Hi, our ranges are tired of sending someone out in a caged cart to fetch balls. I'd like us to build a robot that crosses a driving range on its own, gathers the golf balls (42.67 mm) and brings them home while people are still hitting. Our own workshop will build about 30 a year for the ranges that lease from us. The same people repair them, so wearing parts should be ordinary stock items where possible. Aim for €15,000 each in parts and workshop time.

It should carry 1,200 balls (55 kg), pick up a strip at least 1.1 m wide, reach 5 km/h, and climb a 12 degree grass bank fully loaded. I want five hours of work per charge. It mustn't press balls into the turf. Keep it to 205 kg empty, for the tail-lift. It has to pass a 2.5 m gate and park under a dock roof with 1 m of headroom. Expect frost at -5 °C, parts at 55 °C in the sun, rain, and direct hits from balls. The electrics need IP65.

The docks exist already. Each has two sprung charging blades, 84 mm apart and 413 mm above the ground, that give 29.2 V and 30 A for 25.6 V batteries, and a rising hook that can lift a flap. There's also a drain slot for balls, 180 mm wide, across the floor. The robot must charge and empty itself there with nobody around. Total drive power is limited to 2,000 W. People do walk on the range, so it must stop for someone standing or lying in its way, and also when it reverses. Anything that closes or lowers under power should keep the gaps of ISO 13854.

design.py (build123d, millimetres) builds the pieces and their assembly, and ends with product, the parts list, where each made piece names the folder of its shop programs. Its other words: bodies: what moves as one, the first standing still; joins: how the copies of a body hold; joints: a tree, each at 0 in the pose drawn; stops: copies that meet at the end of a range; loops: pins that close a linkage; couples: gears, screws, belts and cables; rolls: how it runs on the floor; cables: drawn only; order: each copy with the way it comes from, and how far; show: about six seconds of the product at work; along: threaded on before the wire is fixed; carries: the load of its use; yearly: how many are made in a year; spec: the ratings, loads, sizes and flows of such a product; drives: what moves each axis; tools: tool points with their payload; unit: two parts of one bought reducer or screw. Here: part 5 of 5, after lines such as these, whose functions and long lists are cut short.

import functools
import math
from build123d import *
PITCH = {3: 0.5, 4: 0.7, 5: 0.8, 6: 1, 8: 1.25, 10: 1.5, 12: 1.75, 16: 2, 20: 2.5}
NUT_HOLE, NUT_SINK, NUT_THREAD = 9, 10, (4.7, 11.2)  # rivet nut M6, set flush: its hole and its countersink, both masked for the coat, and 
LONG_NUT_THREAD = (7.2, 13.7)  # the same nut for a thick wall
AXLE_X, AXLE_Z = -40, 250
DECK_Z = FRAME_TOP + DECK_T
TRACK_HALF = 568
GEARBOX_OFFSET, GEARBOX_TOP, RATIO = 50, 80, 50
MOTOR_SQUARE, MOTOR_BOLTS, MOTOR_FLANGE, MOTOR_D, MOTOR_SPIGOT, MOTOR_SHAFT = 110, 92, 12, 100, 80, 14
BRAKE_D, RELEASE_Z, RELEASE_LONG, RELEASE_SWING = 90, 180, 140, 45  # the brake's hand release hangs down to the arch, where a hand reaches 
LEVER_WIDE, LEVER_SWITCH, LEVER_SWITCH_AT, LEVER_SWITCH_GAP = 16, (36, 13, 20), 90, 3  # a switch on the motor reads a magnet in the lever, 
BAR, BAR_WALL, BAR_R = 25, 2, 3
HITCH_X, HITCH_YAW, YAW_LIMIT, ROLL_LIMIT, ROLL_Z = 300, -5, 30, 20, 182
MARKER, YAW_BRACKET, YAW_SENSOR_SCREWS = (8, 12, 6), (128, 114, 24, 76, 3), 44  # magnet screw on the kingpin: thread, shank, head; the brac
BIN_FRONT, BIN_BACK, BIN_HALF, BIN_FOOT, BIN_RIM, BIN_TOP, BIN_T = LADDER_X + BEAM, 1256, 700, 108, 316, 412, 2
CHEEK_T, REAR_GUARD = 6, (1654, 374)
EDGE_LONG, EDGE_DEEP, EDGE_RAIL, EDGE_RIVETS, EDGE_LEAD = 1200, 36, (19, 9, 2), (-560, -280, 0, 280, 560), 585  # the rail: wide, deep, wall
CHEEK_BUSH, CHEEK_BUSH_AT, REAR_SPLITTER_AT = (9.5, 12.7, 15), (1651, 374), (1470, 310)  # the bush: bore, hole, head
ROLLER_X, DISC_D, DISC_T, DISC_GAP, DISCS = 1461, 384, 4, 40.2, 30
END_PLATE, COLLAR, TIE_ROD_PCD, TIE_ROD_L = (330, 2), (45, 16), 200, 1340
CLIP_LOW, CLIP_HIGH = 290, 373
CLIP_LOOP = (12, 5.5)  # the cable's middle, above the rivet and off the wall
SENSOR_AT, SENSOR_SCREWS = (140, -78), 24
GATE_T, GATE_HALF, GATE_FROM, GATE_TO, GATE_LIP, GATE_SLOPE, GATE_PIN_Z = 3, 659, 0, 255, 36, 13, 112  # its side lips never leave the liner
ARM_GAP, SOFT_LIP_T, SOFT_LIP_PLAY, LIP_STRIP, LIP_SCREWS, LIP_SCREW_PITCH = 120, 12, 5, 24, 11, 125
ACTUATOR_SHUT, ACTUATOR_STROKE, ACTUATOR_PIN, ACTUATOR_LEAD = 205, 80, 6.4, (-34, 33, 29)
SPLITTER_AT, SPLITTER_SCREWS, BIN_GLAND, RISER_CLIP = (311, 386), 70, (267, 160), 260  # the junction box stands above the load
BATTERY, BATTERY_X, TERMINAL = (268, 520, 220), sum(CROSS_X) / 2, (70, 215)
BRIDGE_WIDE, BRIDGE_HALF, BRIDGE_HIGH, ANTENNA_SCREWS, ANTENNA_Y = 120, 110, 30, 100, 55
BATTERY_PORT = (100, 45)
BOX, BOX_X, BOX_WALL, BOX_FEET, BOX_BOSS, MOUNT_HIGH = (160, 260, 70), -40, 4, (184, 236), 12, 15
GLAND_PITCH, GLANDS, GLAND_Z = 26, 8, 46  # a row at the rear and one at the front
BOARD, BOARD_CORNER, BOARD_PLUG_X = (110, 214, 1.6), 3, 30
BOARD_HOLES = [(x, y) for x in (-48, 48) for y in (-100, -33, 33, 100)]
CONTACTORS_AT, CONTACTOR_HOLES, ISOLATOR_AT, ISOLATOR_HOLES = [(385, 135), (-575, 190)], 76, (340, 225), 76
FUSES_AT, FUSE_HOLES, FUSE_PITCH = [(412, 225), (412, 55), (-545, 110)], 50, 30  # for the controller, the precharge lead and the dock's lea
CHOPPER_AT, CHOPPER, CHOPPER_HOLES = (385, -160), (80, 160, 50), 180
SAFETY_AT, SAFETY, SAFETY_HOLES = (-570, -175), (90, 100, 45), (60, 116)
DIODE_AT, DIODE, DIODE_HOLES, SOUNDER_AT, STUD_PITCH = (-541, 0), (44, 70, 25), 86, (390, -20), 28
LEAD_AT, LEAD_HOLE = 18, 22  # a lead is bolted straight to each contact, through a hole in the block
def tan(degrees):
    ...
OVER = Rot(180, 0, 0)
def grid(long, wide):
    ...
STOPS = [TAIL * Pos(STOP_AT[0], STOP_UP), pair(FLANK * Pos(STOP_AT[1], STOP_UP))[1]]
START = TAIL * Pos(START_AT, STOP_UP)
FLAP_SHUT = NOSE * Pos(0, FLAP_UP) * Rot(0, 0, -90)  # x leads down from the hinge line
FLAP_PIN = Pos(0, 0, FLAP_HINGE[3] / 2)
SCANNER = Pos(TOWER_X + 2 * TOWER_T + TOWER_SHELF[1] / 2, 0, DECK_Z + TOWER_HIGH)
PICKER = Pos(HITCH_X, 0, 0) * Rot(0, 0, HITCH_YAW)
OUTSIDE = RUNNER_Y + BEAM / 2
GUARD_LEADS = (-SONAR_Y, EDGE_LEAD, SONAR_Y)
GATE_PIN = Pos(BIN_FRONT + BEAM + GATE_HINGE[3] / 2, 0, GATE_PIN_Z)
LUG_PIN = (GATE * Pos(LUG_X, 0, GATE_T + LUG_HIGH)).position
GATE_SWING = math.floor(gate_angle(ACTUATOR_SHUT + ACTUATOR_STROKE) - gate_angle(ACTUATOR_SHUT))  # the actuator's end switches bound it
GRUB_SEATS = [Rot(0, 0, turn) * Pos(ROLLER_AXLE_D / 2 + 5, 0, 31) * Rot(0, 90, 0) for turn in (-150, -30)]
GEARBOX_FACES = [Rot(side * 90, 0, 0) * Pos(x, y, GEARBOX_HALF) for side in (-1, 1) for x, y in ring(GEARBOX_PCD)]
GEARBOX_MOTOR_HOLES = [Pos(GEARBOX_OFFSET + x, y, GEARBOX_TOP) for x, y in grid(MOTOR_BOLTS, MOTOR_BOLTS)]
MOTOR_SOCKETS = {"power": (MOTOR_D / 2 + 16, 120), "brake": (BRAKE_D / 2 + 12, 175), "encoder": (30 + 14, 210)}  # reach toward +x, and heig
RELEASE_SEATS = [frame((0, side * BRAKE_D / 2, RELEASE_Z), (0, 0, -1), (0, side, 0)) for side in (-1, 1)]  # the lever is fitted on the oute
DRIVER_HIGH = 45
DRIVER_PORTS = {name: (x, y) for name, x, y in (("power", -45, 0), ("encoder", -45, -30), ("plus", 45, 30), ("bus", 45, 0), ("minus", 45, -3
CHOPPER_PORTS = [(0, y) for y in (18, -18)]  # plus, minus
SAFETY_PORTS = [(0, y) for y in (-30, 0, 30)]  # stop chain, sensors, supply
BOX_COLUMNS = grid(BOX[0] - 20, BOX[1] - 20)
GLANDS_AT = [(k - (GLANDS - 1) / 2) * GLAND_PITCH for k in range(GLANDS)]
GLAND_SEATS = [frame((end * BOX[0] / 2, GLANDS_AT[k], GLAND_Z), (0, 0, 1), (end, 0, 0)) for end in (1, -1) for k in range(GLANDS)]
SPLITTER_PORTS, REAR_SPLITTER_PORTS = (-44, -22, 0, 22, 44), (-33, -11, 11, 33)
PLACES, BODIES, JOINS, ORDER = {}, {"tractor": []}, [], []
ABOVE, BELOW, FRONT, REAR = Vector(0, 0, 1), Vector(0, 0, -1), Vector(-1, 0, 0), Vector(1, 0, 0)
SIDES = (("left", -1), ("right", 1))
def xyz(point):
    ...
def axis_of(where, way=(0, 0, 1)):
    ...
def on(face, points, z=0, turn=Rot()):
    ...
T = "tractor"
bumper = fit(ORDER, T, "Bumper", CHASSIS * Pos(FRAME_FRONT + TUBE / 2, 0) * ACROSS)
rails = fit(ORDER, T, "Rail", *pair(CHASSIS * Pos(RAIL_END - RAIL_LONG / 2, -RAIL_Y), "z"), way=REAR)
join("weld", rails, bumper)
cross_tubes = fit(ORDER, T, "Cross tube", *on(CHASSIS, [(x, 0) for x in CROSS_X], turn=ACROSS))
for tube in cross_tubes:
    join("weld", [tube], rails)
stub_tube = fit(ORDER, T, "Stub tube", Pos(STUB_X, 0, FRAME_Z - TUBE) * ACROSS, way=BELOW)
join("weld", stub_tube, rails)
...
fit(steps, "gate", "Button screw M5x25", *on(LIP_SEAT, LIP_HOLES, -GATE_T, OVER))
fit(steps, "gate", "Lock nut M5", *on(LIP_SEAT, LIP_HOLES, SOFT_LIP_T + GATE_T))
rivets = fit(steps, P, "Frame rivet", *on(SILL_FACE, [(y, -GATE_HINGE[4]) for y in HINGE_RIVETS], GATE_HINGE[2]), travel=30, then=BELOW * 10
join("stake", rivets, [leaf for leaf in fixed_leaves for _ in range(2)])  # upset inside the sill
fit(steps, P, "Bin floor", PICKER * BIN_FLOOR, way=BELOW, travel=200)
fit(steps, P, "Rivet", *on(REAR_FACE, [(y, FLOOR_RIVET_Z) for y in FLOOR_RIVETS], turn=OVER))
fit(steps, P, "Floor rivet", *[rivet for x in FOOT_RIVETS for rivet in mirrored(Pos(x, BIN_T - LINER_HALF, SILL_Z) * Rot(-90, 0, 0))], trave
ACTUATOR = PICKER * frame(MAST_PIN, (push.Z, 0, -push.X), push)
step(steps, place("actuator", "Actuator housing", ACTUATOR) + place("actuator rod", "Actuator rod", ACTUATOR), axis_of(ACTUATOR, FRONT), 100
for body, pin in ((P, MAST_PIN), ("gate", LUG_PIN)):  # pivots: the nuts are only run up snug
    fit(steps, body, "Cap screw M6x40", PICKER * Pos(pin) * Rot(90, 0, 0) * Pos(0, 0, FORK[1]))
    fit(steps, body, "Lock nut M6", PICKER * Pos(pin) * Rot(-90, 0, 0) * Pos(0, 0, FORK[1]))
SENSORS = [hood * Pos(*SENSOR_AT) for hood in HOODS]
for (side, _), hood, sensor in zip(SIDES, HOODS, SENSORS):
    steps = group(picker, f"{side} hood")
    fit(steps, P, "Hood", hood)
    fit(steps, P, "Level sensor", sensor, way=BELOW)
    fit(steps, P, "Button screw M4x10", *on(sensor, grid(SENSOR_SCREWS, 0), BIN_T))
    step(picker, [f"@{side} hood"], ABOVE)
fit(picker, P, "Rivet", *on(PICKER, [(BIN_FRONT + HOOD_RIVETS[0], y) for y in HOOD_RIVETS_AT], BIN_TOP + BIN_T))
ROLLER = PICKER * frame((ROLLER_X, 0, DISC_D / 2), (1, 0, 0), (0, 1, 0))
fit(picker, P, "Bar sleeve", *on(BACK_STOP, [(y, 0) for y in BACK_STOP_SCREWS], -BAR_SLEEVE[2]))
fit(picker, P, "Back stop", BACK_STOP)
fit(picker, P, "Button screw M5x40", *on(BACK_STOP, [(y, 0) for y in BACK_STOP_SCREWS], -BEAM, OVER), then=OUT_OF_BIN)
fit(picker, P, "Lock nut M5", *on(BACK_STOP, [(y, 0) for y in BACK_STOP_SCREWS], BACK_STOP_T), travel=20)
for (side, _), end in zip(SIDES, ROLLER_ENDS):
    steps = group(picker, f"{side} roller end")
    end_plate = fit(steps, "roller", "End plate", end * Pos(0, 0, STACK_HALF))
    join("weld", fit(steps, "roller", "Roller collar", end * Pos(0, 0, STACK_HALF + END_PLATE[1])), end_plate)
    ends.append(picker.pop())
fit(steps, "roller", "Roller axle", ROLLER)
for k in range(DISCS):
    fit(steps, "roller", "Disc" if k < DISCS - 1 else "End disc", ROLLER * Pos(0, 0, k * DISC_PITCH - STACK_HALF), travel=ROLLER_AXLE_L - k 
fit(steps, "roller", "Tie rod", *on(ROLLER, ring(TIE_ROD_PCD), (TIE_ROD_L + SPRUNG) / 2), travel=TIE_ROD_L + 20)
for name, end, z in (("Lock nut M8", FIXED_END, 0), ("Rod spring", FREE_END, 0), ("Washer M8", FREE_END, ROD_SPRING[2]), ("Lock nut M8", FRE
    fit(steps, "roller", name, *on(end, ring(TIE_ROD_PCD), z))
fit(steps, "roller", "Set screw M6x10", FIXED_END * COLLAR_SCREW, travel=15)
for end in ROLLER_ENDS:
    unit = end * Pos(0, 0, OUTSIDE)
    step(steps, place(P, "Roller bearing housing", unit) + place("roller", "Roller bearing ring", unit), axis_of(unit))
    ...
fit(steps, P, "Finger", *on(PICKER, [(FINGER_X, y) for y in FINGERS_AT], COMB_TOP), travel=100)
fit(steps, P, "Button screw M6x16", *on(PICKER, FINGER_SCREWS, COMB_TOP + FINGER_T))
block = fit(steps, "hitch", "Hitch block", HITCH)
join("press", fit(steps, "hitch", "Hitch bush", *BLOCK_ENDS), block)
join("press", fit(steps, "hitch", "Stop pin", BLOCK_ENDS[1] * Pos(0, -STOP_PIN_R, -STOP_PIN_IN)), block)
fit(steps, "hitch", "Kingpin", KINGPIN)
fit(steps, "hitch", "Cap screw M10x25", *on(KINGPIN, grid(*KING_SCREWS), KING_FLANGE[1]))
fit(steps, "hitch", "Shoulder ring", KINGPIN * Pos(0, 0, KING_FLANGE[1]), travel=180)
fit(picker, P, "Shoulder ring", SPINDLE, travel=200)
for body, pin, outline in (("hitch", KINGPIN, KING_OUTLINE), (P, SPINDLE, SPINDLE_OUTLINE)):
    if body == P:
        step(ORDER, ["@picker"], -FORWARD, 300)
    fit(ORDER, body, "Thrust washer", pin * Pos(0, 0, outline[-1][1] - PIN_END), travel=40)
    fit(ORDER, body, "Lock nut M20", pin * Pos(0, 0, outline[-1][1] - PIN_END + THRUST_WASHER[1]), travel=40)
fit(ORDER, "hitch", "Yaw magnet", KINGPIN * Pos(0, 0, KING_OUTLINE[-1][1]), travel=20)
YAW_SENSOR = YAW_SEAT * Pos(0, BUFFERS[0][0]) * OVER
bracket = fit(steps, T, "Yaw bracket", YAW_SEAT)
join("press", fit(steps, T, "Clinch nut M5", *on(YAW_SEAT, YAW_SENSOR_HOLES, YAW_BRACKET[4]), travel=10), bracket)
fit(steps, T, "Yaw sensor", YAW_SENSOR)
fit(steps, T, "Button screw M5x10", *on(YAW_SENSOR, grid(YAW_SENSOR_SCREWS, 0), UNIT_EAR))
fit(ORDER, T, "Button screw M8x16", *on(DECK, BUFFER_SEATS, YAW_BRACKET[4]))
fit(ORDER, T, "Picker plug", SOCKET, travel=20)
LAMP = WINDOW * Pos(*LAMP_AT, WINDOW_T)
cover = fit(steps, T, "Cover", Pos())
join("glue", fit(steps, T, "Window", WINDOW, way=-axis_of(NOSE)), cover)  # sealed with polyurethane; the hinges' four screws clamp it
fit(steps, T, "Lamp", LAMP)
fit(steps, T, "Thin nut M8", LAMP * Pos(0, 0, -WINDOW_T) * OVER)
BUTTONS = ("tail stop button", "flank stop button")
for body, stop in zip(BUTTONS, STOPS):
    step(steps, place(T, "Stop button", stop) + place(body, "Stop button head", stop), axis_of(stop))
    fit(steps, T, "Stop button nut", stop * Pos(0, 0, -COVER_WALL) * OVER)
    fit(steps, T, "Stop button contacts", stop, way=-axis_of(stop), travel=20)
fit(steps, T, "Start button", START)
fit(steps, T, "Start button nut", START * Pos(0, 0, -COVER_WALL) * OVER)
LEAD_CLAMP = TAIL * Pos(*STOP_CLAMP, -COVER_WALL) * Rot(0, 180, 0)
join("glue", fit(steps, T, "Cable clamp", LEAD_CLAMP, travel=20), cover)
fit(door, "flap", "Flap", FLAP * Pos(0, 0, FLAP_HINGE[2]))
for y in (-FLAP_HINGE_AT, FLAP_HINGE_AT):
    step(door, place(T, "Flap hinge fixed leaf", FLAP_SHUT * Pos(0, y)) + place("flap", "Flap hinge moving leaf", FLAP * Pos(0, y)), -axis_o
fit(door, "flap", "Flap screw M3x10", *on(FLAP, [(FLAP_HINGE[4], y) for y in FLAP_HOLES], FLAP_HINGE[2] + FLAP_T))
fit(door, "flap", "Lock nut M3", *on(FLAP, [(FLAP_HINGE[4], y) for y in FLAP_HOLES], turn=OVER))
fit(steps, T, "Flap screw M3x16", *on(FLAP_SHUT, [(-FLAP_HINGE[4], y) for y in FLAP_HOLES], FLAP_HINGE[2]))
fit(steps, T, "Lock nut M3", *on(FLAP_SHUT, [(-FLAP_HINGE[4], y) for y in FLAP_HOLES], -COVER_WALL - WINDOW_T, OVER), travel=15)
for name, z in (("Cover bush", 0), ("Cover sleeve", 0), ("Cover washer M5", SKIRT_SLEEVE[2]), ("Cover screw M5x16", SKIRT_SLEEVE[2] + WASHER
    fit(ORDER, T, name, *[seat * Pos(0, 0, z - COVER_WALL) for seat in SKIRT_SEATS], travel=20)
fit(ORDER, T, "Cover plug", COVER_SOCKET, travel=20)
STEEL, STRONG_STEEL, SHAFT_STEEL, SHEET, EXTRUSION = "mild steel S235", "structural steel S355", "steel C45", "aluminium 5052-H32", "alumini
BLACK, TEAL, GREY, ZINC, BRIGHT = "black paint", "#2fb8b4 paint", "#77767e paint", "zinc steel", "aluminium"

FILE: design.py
MADE = [
    (STEEL, BLACK, ["Arm pad", "Scanner pad", "Scanner cage", "Scanner skid", "Shelf", "Hitch plate", "Head tube", "Left cover bracket", "Right cover bracket", "Battery strap", "Antenna bridge", "Comb plate"]),
    (STRONG_STEEL, BLACK, ["Bumper", "Rail", "Cross tube", "Stub tube", "Side plate", "Rear tube", "Axle tie", "Stop post", "Outer bar", "Inner bar", "Sill", "Runner", "Rear post", "Face plate",
                           "Comb bar", "Roller cheek", "Rear guard", "Front post", "Heel post", "Low rail", "Front beam", "Drawbar", "Roll spindle"]),
    (STEEL, GREY, ["Staple", "Left tyre guard", "Right tyre guard"]),
    (STRONG_STEEL, GREY, ["Arm", "Arm strap", "Root plate"]),
    (STEEL, ZINC, ["End washer", "Hub washer", "Thrust washer", "Shoulder ring", "End plate", "Roller collar", "Mast back", "Mast cheek"]),
    (SHAFT_STEEL, ZINC, ["Kingpin", "Wheel hub"]),
    (SHAFT_STEEL, "bright steel", ["Seal sleeve"]),
    ("alloy steel 42CrMo4", "bright steel", ["Stub axle"]),  # bar as sold, quenched and tempered
    ("stainless steel 304", "stainless steel", ["Roller axle"]),
    (SHEET, BRIGHT, ["Deck", "Battery tray", "Nose tower", "Yaw bracket", "Front wall", "Rear wall", "Side wall", "Side liner", "Lip strip", "Hood", "Gusset"]),
    (SHEET, TEAL, ["Bin floor", "Gate", "Gate lug", "Flap"]),
    (SHEET, "#3a3138 paint", ["Finger", "Back stop"]),
    (EXTRUSION, BRIGHT, ["Corner angle"]),
    (EXTRUSION, TEAL, ["Gate rib"]),
    ("aluminium 6061-T6", "black anodised aluminium", ["Hitch block", "Axle housing"]),
    ("ASA", "#2fb8b4 plastic", ["Cover"]),
    ("PC", "#141418 plastic", ["Window"]),
    ("PP", "#1f6f80 plastic", ["Disc", "End disc"]),
    ("acetal (POM)", "black plastic", ["Contact block"]),
    ("rubber EPDM", "#2fb8b4 rubber", ["Soft lip"]),
    ("copper", "nickel", ["Charging contact"]),
    ("FR4", "green plastic", ["Controller board"]),
]
STANDARDS = {"Bolt": "ISO4017", "Terminal bolt": "ISO4017", "Cap screw": "ISO4762", "Button screw": "ISO7380", "Flap screw": "ISO7380", "Cover screw": "ISO7380", "Set screw": "ISO4026",
             "Sunk screw": "ISO10642", "Lock nut": "ISO10511", "Thin nut": "ISO4035", "Washer": "ISO7089", "Clinch nut": "CLINCH"}


def thread(male, d, start, end, pitch=None):
    return {"male": male, "d": d, "pitch": pitch or PITCH[d], "from": xyz(start), "to": xyz(end)}


def tapped(mouths, d, deep):
    return [thread(False, d, mouth.position, (mouth * Pos(0, 0, -deep)).position) for mouth in mouths]


def bought(name, material, finish, grams, **more):
    return {"bought": name, "material": material, "finish": finish, "grams": grams, **more}


GEARBOX = f"right-angle hypoid gearbox size 50, ratio {RATIO}, hollow shaft 25, 130 N m"
MOTOR = "brushless motor 24 V 1000 W 3000 rpm, IP65, with spring brake 4 N m, latching hand release with a two-contact magnetic switch, and encoder 1024 lines"
WHEEL = "turf wheel: tubeless tyre 20 x 10.00-8 on a steel rim, 4 bolts on 101.6"
BEARING_UNIT = "two-bolt flange bearing 205, sealed, bore 25, with two grub screws"
LINEAR_ACTUATOR = f"electric linear actuator 24 V, 1500 N, 6 mm/s, stroke {ACTUATOR_STROKE}, with end switches, position potentiometer and rod wiper, IP67"
STOP_BUTTON = "mushroom stop switch for a 22 mm hole, latching, 2 NC, 24 V 3 A, IP65"
START_BUTTON = "piezo key for a 22 mm hole, 1 NO, 24 V 0.2 A, IP68"
BATTERY_SWITCH = "battery isolator switch, two poles, 48 V 300 A, quarter turn, IP67"
PIEZO_SOUNDER = "piezo sounder for a 22 mm hole, 24 V 30 mA, 95 dB, IP65"
CONTACT_EDGE = f"pressure-sensitive safety edge {EDGE_RAIL[0]} x {EDGE_DEEP}, {EDGE_LONG} long, on its rail, 8.2 kohm, switches at 5 mm, 15 mm overtravel, IP67"
ENCLOSURE = "die-cast enclosure 260 x 160 x 82, IP66, with gasket and feet"
PIECES = {name: {"folder": name.lower().replace(" ", "_"), "material": material, "finish": finish} for material, finish, names in MADE for name in names}

PIECES |= {name: {"bought": f"{STANDARDS[kind]} {size}"} for name in PLACES for kind, _, size in [name.rpartition(" ")] if kind in STANDARDS}
PIECES |= {
    "Lock washer": bought("wedge-lock washer pair M8, 13.5 x 2.5", "hardened steel", ZINC, 2),
    "Rivet": bought("blind rivet 4 x 8, dome, aluminium, grip 3 to 5", "aluminium", BRIGHT, 0.7, set=True),
    "Long rivet": bought("blind rivet 4 x 8, dome, aluminium, grip 3 to 5", "aluminium", BRIGHT, 0.7, set=True),
    "Frame rivet": bought("blind rivet 4 x 10, dome, aluminium, grip 5 to 6.5", "aluminium", BRIGHT, 0.8, set=True),
    "Mast rivet": bought("blind rivet 4 x 12, dome, aluminium, grip 6.5 to 8.5", "aluminium", BRIGHT, 0.9, set=True),
    "Floor rivet": bought("blind rivet 4 x 12, dome, aluminium, grip 6.5 to 8.5", "aluminium", BRIGHT, 0.9, set=True),
    "Rivet nut": bought("blind rivet nut M6, small countersunk head, knurled, sheet 0.5-3, steel", "mild steel", ZINC, 3.4, set=True, threads=[thread(False, 6, *[(0, 0, -z) for z in NUT_THREAD])]),
    "Long rivet nut": bought("blind rivet nut M6, small countersunk head, knurled, sheet 3-5.5, steel", "mild steel", ZINC, 4, set=True, threads=[thread(False, 6, *[(0, 0, -z) for z in LONG_NUT_THREAD])]),
    "Panel nut": bought("locknut M16 x 1.5, 22 x 5, brass", "brass", "nickel", 8, threads=[thread(False, 16, (0, 0, 0), (0, 0, 5), 1.5)]),
    "Rod spring": bought("die spring ISO 10243 blue, 16 x 8, free length 32, 37 N/mm", "spring steel", "blue paint", 15),
    "Tie rod": {"bought": f"ROD M8x{TIE_ROD_L}"},
    "Stop pin": bought("grooved pin ISO 8740 20 x 55, steel", "steel", ZINC, 135),
    "Gland": {"bought": "GLAND M12"},
    "Bin gland": {"bought": "GLAND M16"},
    "Bearing inner ring": {"bought": "BEARING 6205"},  # with rubber seals, greased for life
    "Bearing outer ring": {"bought": "BEARING 6205"},
    "Key": bought("parallel key DIN6885 A 8 x 7 x 40, steel C45", SHAFT_STEEL, "bright steel", 17),
    "Circlip": bought("bore circlip DIN 472 52 x 2, groove 55 x 2.15", "spring steel", "blackened spring steel", 9, flexible=True),
    "Axle circlip": bought("shaft circlip DIN 471 25 x 1.2, groove 23.9 x 1.3", "spring steel", "blackened spring steel", 1.8, flexible=True),
    "Shaft seal": bought("rotary shaft seal 35 x 52 x 7, type AS, nbr", "rubber", "black rubber", 18),
    "Hitch bush": bought("flanged plain bush 40 x 44 x 30, flange 52, plastic", "PA6-GF30", "dark grey plastic", 13),
    "Yaw buffer": bought("polyurethane buffer sleeve 30 x 50 x 75, 90 Shore A", "rubber", "black rubber", 112),
    "Cover rest": {"bought": "FOOT 20x10"},
    "Tail rest": {"bought": "FOOT 20x7"},
    "Cover bush": bought("flanged rubber bush 9 x 14 x 5.7, flange 18, EPDM", "rubber", "black rubber", 0.8),
    "Cover sleeve": bought("spacer sleeve 5.3 x 9 x 5.5, stainless steel", "stainless steel", "stainless steel", 1.8),
    "Bar sleeve": bought("spacer sleeve 5.3 x 8 x 28, stainless steel", "stainless steel", "stainless steel", 6.2),
    "Lip sleeve": bought("spacer sleeve 5.3 x 10 x 12, stainless steel", "stainless steel", "stainless steel", 5.4),
    "Cheek bush": bought("push-in cable bush for a 12.7 hole, bore 9.5, EPDM", "rubber", "black rubber", 0.6),
    "Cheek plug": bought("push-in blanking plug for a 12.7 hole, EPDM", "rubber", "black rubber", 1.2),
    "Corner seam": bought("polyurethane seam sealant, light grey", "rubber", "#c9cec8 plastic", 6),
    "Sill strip": bought("chloroprene rubber strip 36 x 3, 70 Shore A, 1300 long", "rubber", "black rubber", 195),
    "Cover washer M5": bought("wide washer 5.3 x 18 x 1.5, stainless steel, painted", "stainless steel", TEAL, 2.8),
    "Battery pad": bought("self-adhesive cellular rubber pad 40 x 40 x 10, firm", "foam", "black rubber", 5),
    "Box mount": bought("rubber buffer mount 20 x 15 M5, two studs", "rubber", "black rubber", 14,
                        threads=[thread(True, 5, (0, 0, 0), (0, 0, -8)), thread(True, 5, (0, 0, MOUNT_HIGH), (0, 0, MOUNT_HIGH + 12))]),
    "Chain": bought("link chain DIN5685-C 4 x 32, 7 links, 100 kg, zinc-plated", "mild steel", ZINC, 59),
    "Rim": bought(WHEEL, "mild steel", BLACK, 2900),
    "Tyre": bought(WHEEL, "rubber", "black rubber", 5600),
    "Gearbox case": bought(GEARBOX, "aluminium", BRIGHT, 2700, threads=tapped(GEARBOX_FACES, 8, 18) + tapped(GEARBOX_MOTOR_HOLES, 8, 10)),
    "Gearbox wheel": bought(GEARBOX, "steel", "bright steel", 1500),
    "Gearbox pinion": bought(GEARBOX, "steel", "bright steel", 400),
    "Motor stator": bought(MOTOR, "aluminium and steel", BLACK, 3000),
    "Motor rotor": bought(MOTOR, "steel", "bright steel", 1300),
    "Motor brake": bought(MOTOR, "steel", BLACK, 900),
    "Brake lever": bought(MOTOR, "steel", "red paint", 130),
    "Lever switch": bought(MOTOR, "PA6-GF30", "black plastic", 25),
    "Motor encoder": bought(MOTOR, "aluminium", "black plastic", 150),
    "Roller bearing housing": bought(BEARING_UNIT, "cast iron", BLACK, 535),
    "Roller bearing ring": bought(BEARING_UNIT, "bearing steel 100Cr6", "bright steel", 86, threads=tapped(GRUB_SEATS, 6, 5)),
    "Actuator housing": bought(LINEAR_ACTUATOR, "aluminium and zinc", BRIGHT, 723),
    "Actuator rod": bought(LINEAR_ACTUATOR, "stainless steel", "chrome", 277),
    "Battery": bought("LiFePO4 battery 25.6 V 150 Ah, with protection board, built-in heater, thermistor, CAN and M8 terminals, IP65", "ABS", "dark grey plastic", 30000,
                      threads=tapped([Pos(TERMINAL[0], s * TERMINAL[1], BATTERY[2] + 8) for _, s in SIDES], 8, 14)),
    "Main fuse": bought("dual terminal fuse block M8, with fuses 58 V 150 A and 40 A, IP66", "copper", "red plastic", 150, threads=[thread(True, 8, (0, 0, 0), (0, 0, -10))]),
    "Control fuse": bought("sealed blade fuse holder with fuse 58 V 7.5 A, IP67", "PA6", "black plastic", 25),
    "Sense fuse": bought("sealed blade fuse holder with fuse 58 V 2 A, IP67", "PA6", "black plastic", 25),
    "Isolator": bought(BATTERY_SWITCH, "PA6-GF30", "black plastic", 230),
    "Isolator knob": bought(BATTERY_SWITCH, "PA6-GF30", "red plastic", 20),
    "Contactor": bought("sealed DC contactor 150 A, with mirror contact, coil 24 V 6 W, IP67", "PA6-GF30", "black plastic", 400),
    "Motor driver": bought("brushless motor driver 24 V, 50 A, 100 A peak, CAN, two-channel safe torque off, IP65", "aluminium", BRIGHT, 900),
    "Brake chopper": bought("shunt regulator 24 V with resistor 1.2 ohm, clamps at 30.5 V, 25 A for 60 s, IP65", "aluminium", BRIGHT, 1000),
    "Safety controller": bought("safety controller 24 V 4 W, PL d, two processors, 16 inputs, monitored reset, 2 outputs of 4 A through two relays in series, CAN, IP67", "PA6-GF30", "yellow plastic", 450),
    "Charge diode": bought("ideal diode module 60 V 60 A, 2 milliohm, potted, IP67", "aluminium", "black anodised aluminium", 150),
    "Sounder": bought(PIEZO_SOUNDER, "PA6", "black plastic", 35, threads=[thread(True, 22, (0, 0, 0), (0, 0, -13), 1.5)]),
    "Sounder nut": bought(PIEZO_SOUNDER, "PA6", "black plastic", 4, threads=[thread(False, 22, (0, 0, 0), (0, 0, 6), 1.5)]),
    "Sonar": bought("ultrasonic reversing sensor 24 V 0.5 W, 0.2 to 2.5 m, 120 x 60 degrees, output on while clear, IP67", "zinc", BLACK, 60),
    "Edge rail": bought(CONTACT_EDGE, "aluminium", "black anodised aluminium", 225),
    "Safety edge": bought(CONTACT_EDGE, "rubber", "black rubber", 320),
    "Control box": bought(ENCLOSURE, "aluminium", "light grey paint", 1150,
                          threads=tapped(on(Pos(), BOX_COLUMNS, BOX[2]), 5, 14) + tapped(on(Pos(), BOARD_HOLES, BOX_BOSS), 3, 9)
                          + [thread(False, 12, seat.position, (seat * Pos(0, 0, -BOX_WALL)).position, 1.5) for seat in GLAND_SEATS]),
    "Box lid": bought(ENCLOSURE, "aluminium", "light grey paint", 450),
    "Scanner": bought("2D laser scanner 24 V 4 W, 270 degrees, 10 m, CAN, two self-tested stop outputs, IP67", "PC", "black plastic", 160),
    "Antenna": bought("RTK satellite receiver with antenna and gyro, 24 V 2 W, CAN, IP67", "ASA", "white plastic", 220),
    "Radio": bought("telematics computer with LTE, Wi-Fi and inner aerials, 24 V 4 W, CAN, one switching output, IP67", "ASA", "black plastic", 260),
    "Yaw sensor": bought("touchless Hall angle sensor 24 V 0.5 W, 360 degrees, CAN, IP67", "PA6", "black plastic", 30),
    "Yaw magnet": bought("position marker for a Hall angle sensor, magnet in a hexagon screw M8 x 12", "aluminium", BRIGHT, 5, threads=[thread(True, MARKER[0], (0, 0, 0), (0, 0, -MARKER[1]))]),
    "Start button": bought(START_BUTTON, "aluminium", "green paint", 20, threads=[thread(True, 22, (0, 0, 0), (0, 0, -18), 1)]),
    "Start button nut": bought(START_BUTTON, "aluminium", BRIGHT, 3, threads=[thread(False, 22, (0, 0, 0), (0, 0, 4), 1)]),
    "Lamp": bought("amber LED marker lamp 24 V 0.5 W, M8 stud, IP67", "PC", "#f0541e plastic", 8, threads=[thread(True, 8, (0, 0, 0), (0, 0, -12))]),
    "Stop button": bought(STOP_BUTTON, "PA6", "yellow plastic", 14, threads=[thread(True, 22, (0, 0, 0), (0, 0, -13), 1.5)]),
    "Stop button head": bought(STOP_BUTTON, "PA6", "red plastic", 14),
    "Stop button nut": bought(STOP_BUTTON, "PA6", "grey plastic", 4, threads=[thread(False, 22, (0, 0, 0), (0, 0, 6), 1.5)]),
    "Stop button contacts": bought(STOP_BUTTON, "PA6", "grey plastic", 28),
    "Splitter": bought("sensor and actuator junction box, 5 x M12, IP67", "PA6", "black plastic", 135, threads=tapped(on(Pos(), grid(SPLITTER_SCREWS, 0), turn=OVER), 4, 12)),
    "Rear splitter": bought("sensor and actuator junction box, 4 x M12, IP67", "PA6", "black plastic", 110, threads=tapped(on(Pos(), grid(SPLITTER_SCREWS, 0), turn=OVER), 4, 12)),
    "Level sensor": bought("photoelectric sensor 24 V, 300 mm, PNP, IP67", "PC", "black plastic", 25, threads=tapped(on(Pos(), grid(SENSOR_SCREWS, 0)), 4, 12)),
    "Cable clip": bought("nylon cable clip 5 mm, black", "PA6", "black plastic", 1),
    "Cable clamp": bought("self-adhesive nylon cable clamp 25 x 25, for 5.5 mm", "PA6", "black plastic", 2),
    "Hitch cable clip": bought("nylon cable clip 7 mm, black", "PA6", "black plastic", 1),
}
for lead, poles in (("Picker", "17 poles, 1.5 A"), ("Cover", "8 poles, 2 A"), ("Scanner", "8 poles, 2 A")):
    PIECES[f"{lead} socket"] = bought(f"M12 panel socket, {poles}, IP67", "brass", "nickel", 25, threads=[thread(True, 16, (0, 0, 0), (0, 0, -15), 1.5), thread(False, 12, (0, 0, 4), (0, 0, -5), 1)])
    PIECES[f"{lead} plug"] = bought(f"M12 cable plug, {poles}, IP67", "PA6", "black plastic", 20, threads=[thread(True, 12, (0, 0, 4), (0, 0, -4), 1)])
for leaf in ("fixed", "moving"):
    PIECES[f"Gate hinge {leaf} leaf"] = bought("butt hinge 60 x 60 x 2, stainless steel, 2 holes a leaf, 40 kg a pair", "stainless steel", "stainless steel", 34)
    PIECES[f"Flap hinge {leaf} leaf"] = bought("butt hinge 40 x 48 x 1.1, stainless steel, 2 holes a leaf, painted", "stainless steel", TEAL, 10)
for name, finish in (("Flap screw M3x10", "blackened steel"), ("Flap screw M3x16", "blackened steel"), ("Cover screw M5x16", TEAL)):
    PIECES[name]["finish"] = finish


def joint(name, kind, parent, where, axis, moves=None, **more):
    return {"name": name, "type": kind, "on": parent, "moves": moves or name, "at": xyz(where.position), "axis": list(axis_of(where, axis)), **more}


X, Y, Z = (1, 0, 0), (0, 1, 0), (0, 0, 1)
JOINTS = [
    *[joint(f"{side} wheel", "hinge", T, Pos(AXLE_X, s * TRACK_HALF, AXLE_Z), (0, -1, 0)) for side, s in SIDES],
    *[joint(f"{side} rotor", "hinge", T, MOTORS[side], Z) for side, _ in SIDES],
    joint("hitch yaw", "hinge", T, HITCH, Z, "hitch", range=[-YAW_LIMIT - HITCH_YAW, YAW_LIMIT - HITCH_YAW], holds_by="load"),
    joint("hitch roll", "hinge", "hitch", HITCH, X, P, range=[-ROLL_LIMIT, ROLL_LIMIT], holds_by="load"),
    joint("roller", "hinge", P, ROLLER, (0, 0, -1)),
    joint("gate", "hinge", P, PICKER * GATE_PIN, Y, range=[0, GATE_SWING]),
    joint("actuator", "hinge", P, ACTUATOR, Y),
    joint("gate stroke", "slide", "actuator", ACTUATOR, Z, "actuator rod", range=[0, ACTUATOR_STROKE]),
    *[joint(body, "hinge", T, where, X, slack=True) for body, where in BARS.items()],  # on its two chains a bar also lifts, tilts and shifts sideways
    joint("flap", "hinge", T, FLAP_SHUT * FLAP_PIN, (0, -1, 0), range=[0, 150], holds_by="hand"),
    *[joint(body, "slide", T, stop, BELOW, range=[0, 5], holds_by=[f"Stop button head-{k}", f"Stop button-{k}"]) for k, (body, stop) in enumerate(zip(BUTTONS, STOPS), 1)],
    *[joint(f"{side} brake lever", "hinge", T, MOTORS[side] * RELEASE_SEATS[s > 0], (0, 0, s), range=[0, RELEASE_SWING], holds_by=[f"Brake lever-{k}", f"Motor brake-{k}"])
      for k, (side, s) in enumerate(SIDES, 1)],
    joint("isolator knob", "hinge", T, ISOLATOR, Z, range=[0, 90], holds_by=["Isolator knob-1", "Isolator-1"]),
]


def cable(d, finish, *points, body=T):
    """A cable along these points, each corner rounded to four diameters. A body's name among them hands the rest over to that body, after a free bight round the next point."""
    corners, through, owners = [], [], []
    for point in points:
        if isinstance(point, str):
            body = point
        else:
            corners.append(point.position if isinstance(point, Location) else Vector(point))
            owners.append(body)
    ways = [(b - a).normalized() for a, b in zip(corners, corners[1:])]
    for k, corner in enumerate(corners[1:-1], 1):
        reach = 4 * d * tan(ways[k - 1].get_angle(ways[k]) / 2)
        if owners[k] != owners[k - 1]:
            reach = 0.7 * min((corner - corners[k - 1]).length, (corner - corners[k + 1]).length)
        through += [(owners[k - 1], corner - ways[k - 1] * reach, ways[k - 1]), (owners[k], corner + ways[k] * reach, ways[k])]
    through = [(owners[0], corners[0], ways[0]), *through, (owners[-1], corners[-1], ways[-1])]
    return {"d": d, "finish": finish, "through": [[owner, xyz(point), xyz(way)] for owner, point, way in through]}


def level(where, z):
    return Vector(where.position.X, where.position.Y, z)


def from_board(k, *points, end=1):
    """A cable from the board's plug k, out through its gland at the rear, or with end -1 at the front."""
    x, y = end * BOARD_PLUG_X, GLANDS_AT[k]
    return cable(5.5, GREY_LEAD, CONTROL * Pos(x, y, BOX_BOSS + BOARD[2] + 7), CONTROL * Pos(x, y, GLAND_Z), CONTROL * Pos(end * (BOX[0] / 2 + 55), y, GLAND_Z), *points)


def in_bin(*points):
    return [PICKER * Pos(BIN_FRONT + x, y, z) for x, y, z in points]


RED, DARK, GREY_LEAD, ON_DECK, OVERHEAD = "red rubber", "black rubber", "grey plastic", DECK_Z + 6, DECK_Z + 135
PORTS = [{name: driver * Pos(x, y, DRIVER_HIGH + 10) for name, (x, y) in DRIVER_PORTS.items()} for driver in DRIVERS]
MINUS, PLUS = POLES[0] * Pos(0, 0, 4), POLES[1] * Pos(0, 0, 32)
SWITCH_DOCK, SWITCH_CHARGE, SWITCH_IN, SWITCH_OUT = on(ISOLATOR, grid(STUD_PITCH, STUD_PITCH), 54)
MAIN_OUT, MAIN_IN = on(CONTACTORS[0], grid(0, STUD_PITCH), 72)
CHARGE_IN, CHARGE_OUT = on(CONTACTORS[1], grid(0, STUD_PITCH), 72)
CATHODE, ANODE = on(CHARGE_DIODE, grid(0, STUD_PITCH), DIODE[2] + 14)
DIODE_MINUS = CHARGE_DIODE * Pos(12, -28, DIODE[2])
SAFETY_PLUGS = on(SAFETY_UNIT, SAFETY_PORTS, SAFETY[2] + 12)
SWITCH_LEADS = [MOTORS[side] * Pos((LEVER_WIDE + LEVER_SWITCH[1]) / 2 + LEVER_SWITCH_GAP, s * (MOTOR_D / 2 + 7), RELEASE_Z - LEVER_SWITCH_AT + LEVER_SWITCH[0] / 2) for side, s in SIDES]

REAR_PORTS = on(REAR_SPLITTER, [(x, -30) for x in REAR_SPLITTER_PORTS], 11)
CHARGE_FUSE = PLUS * Pos(-FUSE_PITCH, 0)
CHARGE_PLUS, CHARGE_MINUS = [contact * Pos(LEAD_AT, 0, -9) for contact in CONTACTS]
FUSE_ENDS = [on(fuse, grid(0, 20), 36) for fuse in FUSES]
SHUNT_PLUS, SHUNT_MINUS = on(SHUNT, CHOPPER_PORTS, CHOPPER[2] + 10)
MAIN_COIL, CHARGE_COIL = CONTACTORS[0] * Pos(-27, 0, 42), CONTACTORS[1] * Pos(0, 27, 26)
MOTOR_PLUGS = [{name: MOTORS[side] * Pos(reach, 0, z) for name, (reach, z) in MOTOR_SOCKETS.items()} for side, _ in SIDES]
STOP_BACKS = [stop * Pos(0, 0, -47) for stop in STOPS]
BRANCHES = [(BIN_T + 11, SPLITTER_AT[0] + y) for y in SPLITTER_PORTS]
BRANCH_Z = SPLITTER_AT[1] - 30
ON_WALL, LOW_RUN, HIGH_RUN = BIN_T + CLIP_LOOP[1], CLIP_LOW + CLIP_LOOP[0], CLIP_HIGH + CLIP_LOOP[0]


def arch(d, finish, start, end, z):
    """A lead that rises from one terminal to z and comes down on the other."""
    return cable(d, finish, start, level(start, z), level(end, z), end)


def from_guard(y, across, up, port, drop):
    """A rear sensor's lead: along the inside of the guard, out through its own part of the bush, and from below into the rear junction box."""
    deep = CHEEK_BUSH_AT[0] + across - REAR_GUARD[0] - BAR / 2
    return cable(3, DARK, GUARD_BACK * Pos(y, 0, -BAR_WALL), GUARD_BACK * Pos(y, up, deep), GUARD_BACK * Pos(OUTSIDE + 6 + drop / 2, up, deep),
                 REAR_PORTS[0] * Pos(-35, -drop), port * Pos(0, -drop), port, body=P)


# Supply rails
#   25.6 V, 95 A (145 A for seconds): battery, fuse 150 A, the isolator's first pole, main contactor, both motor drivers; 25 mm2. Minus runs straight to each driver.
#     The brake chopper on the drivers' side of the contactor takes the 21 A of a descent if the battery is full or cut off; 6 mm2.
#   25.6 V, 6 A: isolator, fuse 7.5 A, controller board (J1); 0.75 mm2, the most that its plug takes. From it come the sensor supply and, through the safety controller (J14), the two stop rails.
#   Stop rail A, 2.7 A: the main contactor's coil, the precharge, the gate's H-bridge, the drivers' first torque-off input, and the enable of the brakes' gate driver.
#   Stop rail B, 1.4 A: both brakes and the second torque-off input. So the loss of either rail takes the torque away and closes both brakes, without the processor.
#   Sensor supply, 25.6 V, 0.9 A: scanners, sonars, receiver, radio, angle and level sensors, sounder, the drivers' logic. The processor turns it off when the battery is low.
#   5 V 1 A (gate drivers) and 3.3 V 0.3 A: converters on the board, fed through diodes from the battery or from the dock.
#   29.2 V, 30 A: the dock's sprung blades, the charging contacts, the charge contactor, the charge diode, the isolator's second pole, fuse 40 A; 6 mm2.
#     The diode keeps the battery off the contacts, and only the dock's own voltage enables that contactor: off the dock both are dead. With the isolator off, nothing reaches the battery.
#   Each lead ends in a crimped lug under a rubber boot, or in a plug; lugs, boots and cable ties are left out
# Stops: the board only passes these wires on to the safety controller (J15, J16), where any one of them drops both stop rails
#   Two pulsed channels, each through both stop buttons (J7) and both brake levers' switches (J12, J13): with a lever thrown, or the cover off and unplugged, nothing starts.
#   The rear contact edge (J8), the radio's remote stop (J6), and the processor's 20 Hz heartbeat, missed after 0.1 s.
#   All these latch until the start key (J7) is pressed and let go, with the main contactor's mirror contact (J3) closed.
#   Both scanners' stop outputs (J5, J10) and, unless both drivers report forward travel, both sonars (J8); the robot goes on when they have been clear for 3 s.
#   The safety controller also trips if a driver reports more than 0.15 m/s in reverse, or on the way into the dock, where the scanners' fields are short.
#     From that speed the robot stops in 13 mm, within the edge's overtravel.
# Loads and inputs
#   Each motor and its encoder: two cables to its own driver. The drivers take CAN, their logic supply and both stop rails from J2.
#   Main contactor (J3): coil, mirror contact, and a lead with a fuse of 2 A that fills the drivers through 22 ohm for a second before it closes, and reads their voltage.
#   Charge contactor (J4): coil, and a lead with a fuse of 2 A from the contacts, by which the board senses the dock, and wakes and closes the contactor with a dead battery.
#   Sounder (J17): sounds for 3 s before each start and each move of the gate, and all the while in reverse.
#   Upper scanner (J5, CAN), whose warning output lights the lamp through a lead with slack for lifting the cover.
#   Low scanner (J10, CAN): sweeps 153 mm above the grass, under the bumper and both arms, and stops the robot before a lying person or a bag; the chains and tyres are blanked.
#   Receiver, radio and battery (J6, CAN): the radio brings RTK corrections, maps and orders; the receiver's gyro reports tilt and knocks.
#   Hitch angle sensor (J11, CAN): by it the controller backs straight out of the dock and keeps off the yaw stops.
#   Gate actuator, its potentiometer and two level sensors (J8): an H-bridge limited to 2.4 A and three inputs, through the plug at the hitch (two poles for each motor lead)
#     and the junction box in the bin, from which one cable runs on to the rear sensors' box.
CABLES = [
    cable(9, RED, PLUS, (-170, 215, PLUS.position.Z), (-170, 78, 430), (-170, 78, ON_DECK), (150, 78, ON_DECK), (230, 110, OVERHEAD - 20), level(SWITCH_IN, OVERHEAD - 20), SWITCH_IN),
    arch(9, RED, SWITCH_OUT, MAIN_IN, OVERHEAD + 10),
    *[arch(9, RED, MAIN_OUT, port["plus"], z) for port, z in zip(PORTS, (OVERHEAD, OVERHEAD + 30))],
    cable(9, DARK, MINUS, (-170, -215, MINUS.position.Z), (-170, -78, 420), (-170, -78, ON_DECK), (150, -78, ON_DECK), (220, -120, OVERHEAD - 20), level(PORTS[0]["minus"], OVERHEAD - 20), PORTS[0]["minus"]),
    cable(9, DARK, MINUS, (-165, -195, MINUS.position.Z), (-165, -52, 420), (-165, -52, ON_DECK), (130, -52, ON_DECK), (190, 60, OVERHEAD), level(PORTS[1]["minus"], OVERHEAD), PORTS[1]["minus"]),
    arch(6, RED, PORTS[0]["plus"], SHUNT_PLUS, OVERHEAD - 30),
    arch(6, DARK, PORTS[0]["minus"], SHUNT_MINUS, OVERHEAD - 30),
    *[cable(d, finish, plug[name], plug[name] * Pos(3 * d + 2, 0), level(port[name], plug[name].position.Z), port[name])
      for plug, port in zip(MOTOR_PLUGS, PORTS) for name, d, finish in (("power", 12, "orange rubber"), ("encoder", 5, "green plastic"))],
    *[from_board(k, (110, s * 150, plug["brake"].position.Z), plug["brake"] * Pos(43, 0), plug["brake"]) for k, (_, s), plug in zip((0, 7), SIDES, MOTOR_PLUGS)],
    *[cable(4, DARK, lead, lead * Pos(0, 0, 30), plug["brake"] * Pos(25, s * 45, -12), plug["brake"] * Pos(25, 0), plug["brake"]) for lead, (_, s), plug in zip(SWITCH_LEADS, SIDES, MOTOR_PLUGS)],
    cable(6, RED, CHARGE_PLUS, CHARGE_PLUS * Pos(0, 0, -54), level(CHARGE_IN, CHARGE_PLUS.position.Z), CHARGE_IN),
    arch(6, RED, CHARGE_OUT, ANODE, 445),
    cable(6, RED, CATHODE, level(CATHODE, 400), (-510, 26, 470), (-510, 26, 545), (-160, 26, 545), (-160, 26, ON_DECK), (120, 26, ON_DECK), (200, 130, 465), level(SWITCH_DOCK, 465), SWITCH_DOCK),
    cable(6, RED, CHARGE_FUSE, CHARGE_FUSE * Pos(0, -45), (-158, 100, PLUS.position.Z), (-158, 52, 500), (-158, 52, ON_DECK), (112, 52, ON_DECK), (170, 150, 510), level(SWITCH_CHARGE, 510), SWITCH_CHARGE),
    cable(3, DARK, DIODE_MINUS, level(DIODE_MINUS, 395), CHARGE_MINUS * Pos(0, 0, -25), CHARGE_MINUS),
    *[from_board(k, (-178, GLANDS_AT[k], z), (-300, y, z), (-500, y, z), level(plug, z - 60), plug, end=-1) for (k, y, z), plug in zip(((1, -65, 555), (2, -39, 555)), SAFETY_PLUGS)],
    from_board(5, (-178, GLANDS_AT[5], 567), (-270, -26, 567), (-500, -26, 567), level(SAFETY_PLUGS[2], 480), SAFETY_PLUGS[2], end=-1),
    from_board(6, (-178, GLANDS_AT[6], 440), (120, 40, 470), level(SOUNDER, 470), SOUNDER * Pos(0, 0, -30), end=-1),
    cable(6, DARK, CHARGE_MINUS, CHARGE_MINUS * Pos(0, 0, -83), (-530, -215, MINUS.position.Z), MINUS),
    arch(3, RED, SWITCH_OUT, FUSE_ENDS[0][0], 390),
    from_board(6, (130, 110, 410), (300, 265, 410), level(FUSE_ENDS[0][1], 410), FUSE_ENDS[0][1]),  # two cores: the minus one runs on to the right driver
    cable(3, DARK, FUSE_ENDS[0][1], level(FUSE_ENDS[0][1], 398), (380, 180, 398), level(PORTS[1]["minus"], 398), PORTS[1]["minus"]),
    from_board(5, (190, 55, 374), (325, CONTACTORS_AT[0][1] - 15, 355), MAIN_COIL),  # one core runs on to the precharge fuse
    cable(3, RED, MAIN_COIL, MAIN_COIL * Pos(-16, -10, 14), (355, 60, 385), level(FUSE_ENDS[1][0], 385), FUSE_ENDS[1][0]),
    arch(3, RED, FUSE_ENDS[1][1], MAIN_OUT, 402),
    from_board(7, (-175, 272, ON_DECK + 20), (-575, 272, ON_DECK + 20), CHARGE_COIL, end=-1),  # one core runs on to the dock's fuse
    cable(3, RED, CHARGE_COIL, CHARGE_COIL * Pos(8, 16, 14), (-530, 215, 375), level(FUSE_ENDS[2][0], 385), FUSE_ENDS[2][0]),
    arch(3, RED, FUSE_ENDS[2][1], CHARGE_IN, 402),
    from_board(4, (-175, 13, 598), ANTENNA * Pos(100, 35, 20), ANTENNA * Pos(35, 20, 14), end=-1),
    cable(5.5, GREY_LEAD, ANTENNA * Pos(0, 40, 14), RADIO * Pos(0, -42, 14)),
    cable(5.5, GREY_LEAD, RADIO * Pos(42, BATTERY_PORT[1] - ANTENNA_Y, 25), CELLS * Pos(*BATTERY_PORT, RADIO.position.Z + 25 - CELLS.position.Z), CELLS * Pos(*BATTERY_PORT, BATTERY[2] + 12)),
    from_board(3, (-175, -13, 555), (-495, -13, 555), SCANNER * Pos(65, 0, 16), SCANNER * Pos(25, 0, 16), end=-1),
    from_board(0, (-175, -140, 385), level(SCANNER_SOCKET, 385), SCANNER_SOCKET * Pos(0, 0, -15), end=-1),
    cable(5.5, GREY_LEAD, SCANNER_SOCKET * Pos(0, 0, 42), level(SCANNER_SOCKET, 238), (-280, -60, 238), LOW_SCANNER * Pos(100, 0, 16), LOW_SCANNER * Pos(25, 0, 16)),
    from_board(3, (170, -13, YAW_SENSOR.position.Z - 4), YAW_SENSOR * Pos(0, -70, 4), YAW_SENSOR * Pos(0, -15, 4)),
    from_board(2, (150, -60, 395), (235, -110, 395), level(COVER_SOCKET, 395), COVER_SOCKET * Pos(0, 0, -15)),
    cable(5.5, GREY_LEAD, STOP_BACKS[1], STOP_BACKS[1] * Pos(0, 0, -50), STOP_BACKS[0] * Pos(60, 0, -50), STOP_BACKS[0] * Pos(0, 0, -30), STOP_BACKS[0]),
    cable(3, DARK, START * Pos(0, 0, -18), START * Pos(0, 0, -66), STOP_BACKS[0] * Pos(8, 0, -19), STOP_BACKS[0] * Pos(8, 0)),
    cable(5.5, GREY_LEAD, STOP_BACKS[0], *on(STOP_BACKS[0], [(0, 0), (0, -45)], -43), *[LEAD_CLAMP * Pos(0, y, CLIP_LOOP[1]) for y in (60, -50)],
          (400, -300, 440), (400, -300, 235), level(COVER_SOCKET, 235), COVER_SOCKET * Pos(0, 0, 42)),
    from_board(4, (150, 30, 390), (225, 105, 390), level(SOCKET, 390), SOCKET * Pos(0, 0, -15)),
    from_board(1, (130, -110, 410), level(PORTS[0]["bus"], 410), PORTS[0]["bus"]),
    arch(5.5, GREY_LEAD, PORTS[0]["bus"], PORTS[1]["bus"], 495),
    cable(3, DARK, LAMP * Pos(0, 0, -12), LAMP * Pos(0, 0, -45), (-520, -200, 630), (-420, -200, 660), (-420, -130, 620), (-540, -90, 590), SCANNER * Pos(0, -70, 20), SCANNER * Pos(0, -25, 20)),
    cable(7, DARK, SOCKET * Pos(0, 0, 42), level(SOCKET, 225), (350, 190, 215), P, (520, 330, 170),
          *[GUSSET_CLIP * Pos(x, *CLIP_LOOP) for x in (-130, 45)], *in_bin((-85, *BIN_GLAND), (40, *BIN_GLAND), (40, BIN_GLAND[0], 200), (ON_WALL, BIN_GLAND[0], 243), (ON_WALL, BIN_GLAND[0], 300), (*BRANCHES[0], BRANCH_Z))),
    cable(5, DARK, *in_bin((*BRANCHES[1], BRANCH_Z), (*BRANCHES[1], 322), (30, 250, 322), (30, 150, 322)), "actuator",
          ACTUATOR * Pos(*ACTUATOR_LEAD) * Pos(14, 65), ACTUATOR * Pos(*ACTUATOR_LEAD) * Pos(0, 25), ACTUATOR * Pos(*ACTUATOR_LEAD), body=P),
    cable(5, DARK, *in_bin((*BRANCHES[2], BRANCH_Z), (*BRANCHES[2], 325), (55, 280, 330), (55, 80, 399)), SENSORS[1] * Pos(-55, 0, -13), SENSORS[1] * Pos(-20, 0, -13), body=P),
    cable(5, DARK, *in_bin((*BRANCHES[3], BRANCH_Z), (*BRANCHES[3], 325), (40, 290, 338), (38, 245, 345), (ON_WALL, 222, HIGH_RUN), (ON_WALL, -60, HIGH_RUN), (ON_WALL, -250, LOW_RUN), (ON_WALL, -600, LOW_RUN)),
          SENSORS[0] * Pos(-100, 0, -13), SENSORS[0] * Pos(-20, 0, -13), body=P),
    cable(5, DARK, *in_bin((*BRANCHES[4], BRANCH_Z), (ON_WALL, BRANCHES[4][1], LOW_RUN), (ON_WALL, 655, LOW_RUN)), *[clip * Pos(x, *CLIP_LOOP) for clip, x in ((ROOF_CLIPS[0], -55), (ROOF_CLIPS[-1], 22))],
          *in_bin((478, 688, 324), (525, 704, 324), (650, 706, 250)), REAR_PORTS[3] * Pos(0, -30), REAR_PORTS[3], body=P),
    *[from_guard(y, across, up, port, drop) for y, (across, up, drop), port in zip(GUARD_LEADS, ((-2, 2.3, 20), (-2, -2.3, 28), (1.4, 0, 36)), REAR_PORTS)],
]

product = {
    "name": "Autonomous golf ball collector",
    "yearly": 30,
    "pieces": PIECES,
    "bodies": BODIES,
    "joins": JOINS,
    "joints": JOINTS,
    "stops": [{"joint": "hitch yaw", "at": s * YAW_LIMIT - HITCH_YAW, "between": ["Hitch block-1", f"Yaw buffer-{k}"]} for k, s in ((1, 1), (2, -1))]
    + [{"joint": "hitch roll", "at": s * ROLL_LIMIT, "between": ["Face plate-1", "Stop pin-1"]} for s in (-1, 1)],
    "loops": [{"between": ["actuator rod", "gate"], "at": xyz((PICKER * Pos(LUG_PIN)).position), "axis": list(LEFTWARD)}],
    "couples": [{"follows": f"{side} rotor", "drive": f"{side} wheel", "ratio": RATIO, "between": [f"Gearbox pinion-{k}", f"Gearbox wheel-{k}"], "unit": True}
                for k, (side, _) in enumerate(SIDES, 1)],
    # 3.18 N m x 50 x 0.85 = 135 N m, of which the gearbox is rated for 130, at 60 rpm: 5.7 km/h, and a grass slope of 16 degrees with a full bin
    "drives": [{"joint": f"{side} wheel", "by": [f"Motor stator-{k}", f"Motor rotor-{k}"], "rated": 130, "peak": 200, "speed": 360, "brake": True} for k, (side, _) in enumerate(SIDES, 1)]
    + [{"joint": "gate", "by": ["Actuator housing-1", "Actuator rod-1"], "rated": 220, "peak": 220, "speed": 2.1, "brake": True}],  # 1500 N on a lever of 0.147 m at least; it has no brake: its screw locks itself
    "tools": [{"on": "Gate-1", "at": xyz((FLOOR * Pos((GATE_TO + ARM_GAP) / 2, 0, GATE_T)).position), "payload_kg": 55}],  # 1,200 balls
    "rolls": {"along": [-1, 0, 0], "wheels": [["left wheel", "Tyre-1"], ["right wheel", "Tyre-2"], ["roller", *[f"Disc-{k}" for k in range(1, DISCS)], "End disc-1"]]},
    "cables": CABLES,
    "order": ORDER,
    "show": [{"move": {"roll": 900, "hitch yaw": -HITCH_YAW, "hitch roll": 0}, "seconds": 1.5}, {"move": {"roll": 1600, "hitch yaw": 28, "hitch roll": 0}, "seconds": 1.5},
             {"move": {"roll": 2200, "hitch yaw": -HITCH_YAW, "hitch roll": 0}, "seconds": 1.2},
             *[{"move": {"gate": GATE_SWING * opened, "flap": 80 * opened, "hitch yaw": -HITCH_YAW, "hitch roll": 0}, "seconds": 1} for opened in (1, 0)]],
    "carries": [{"on": ["Gate-1"], "newtons": 540}],
    "spec": {"grams": 205000, "volts": 25.6, "watts": 2000, "ip": 65},
}
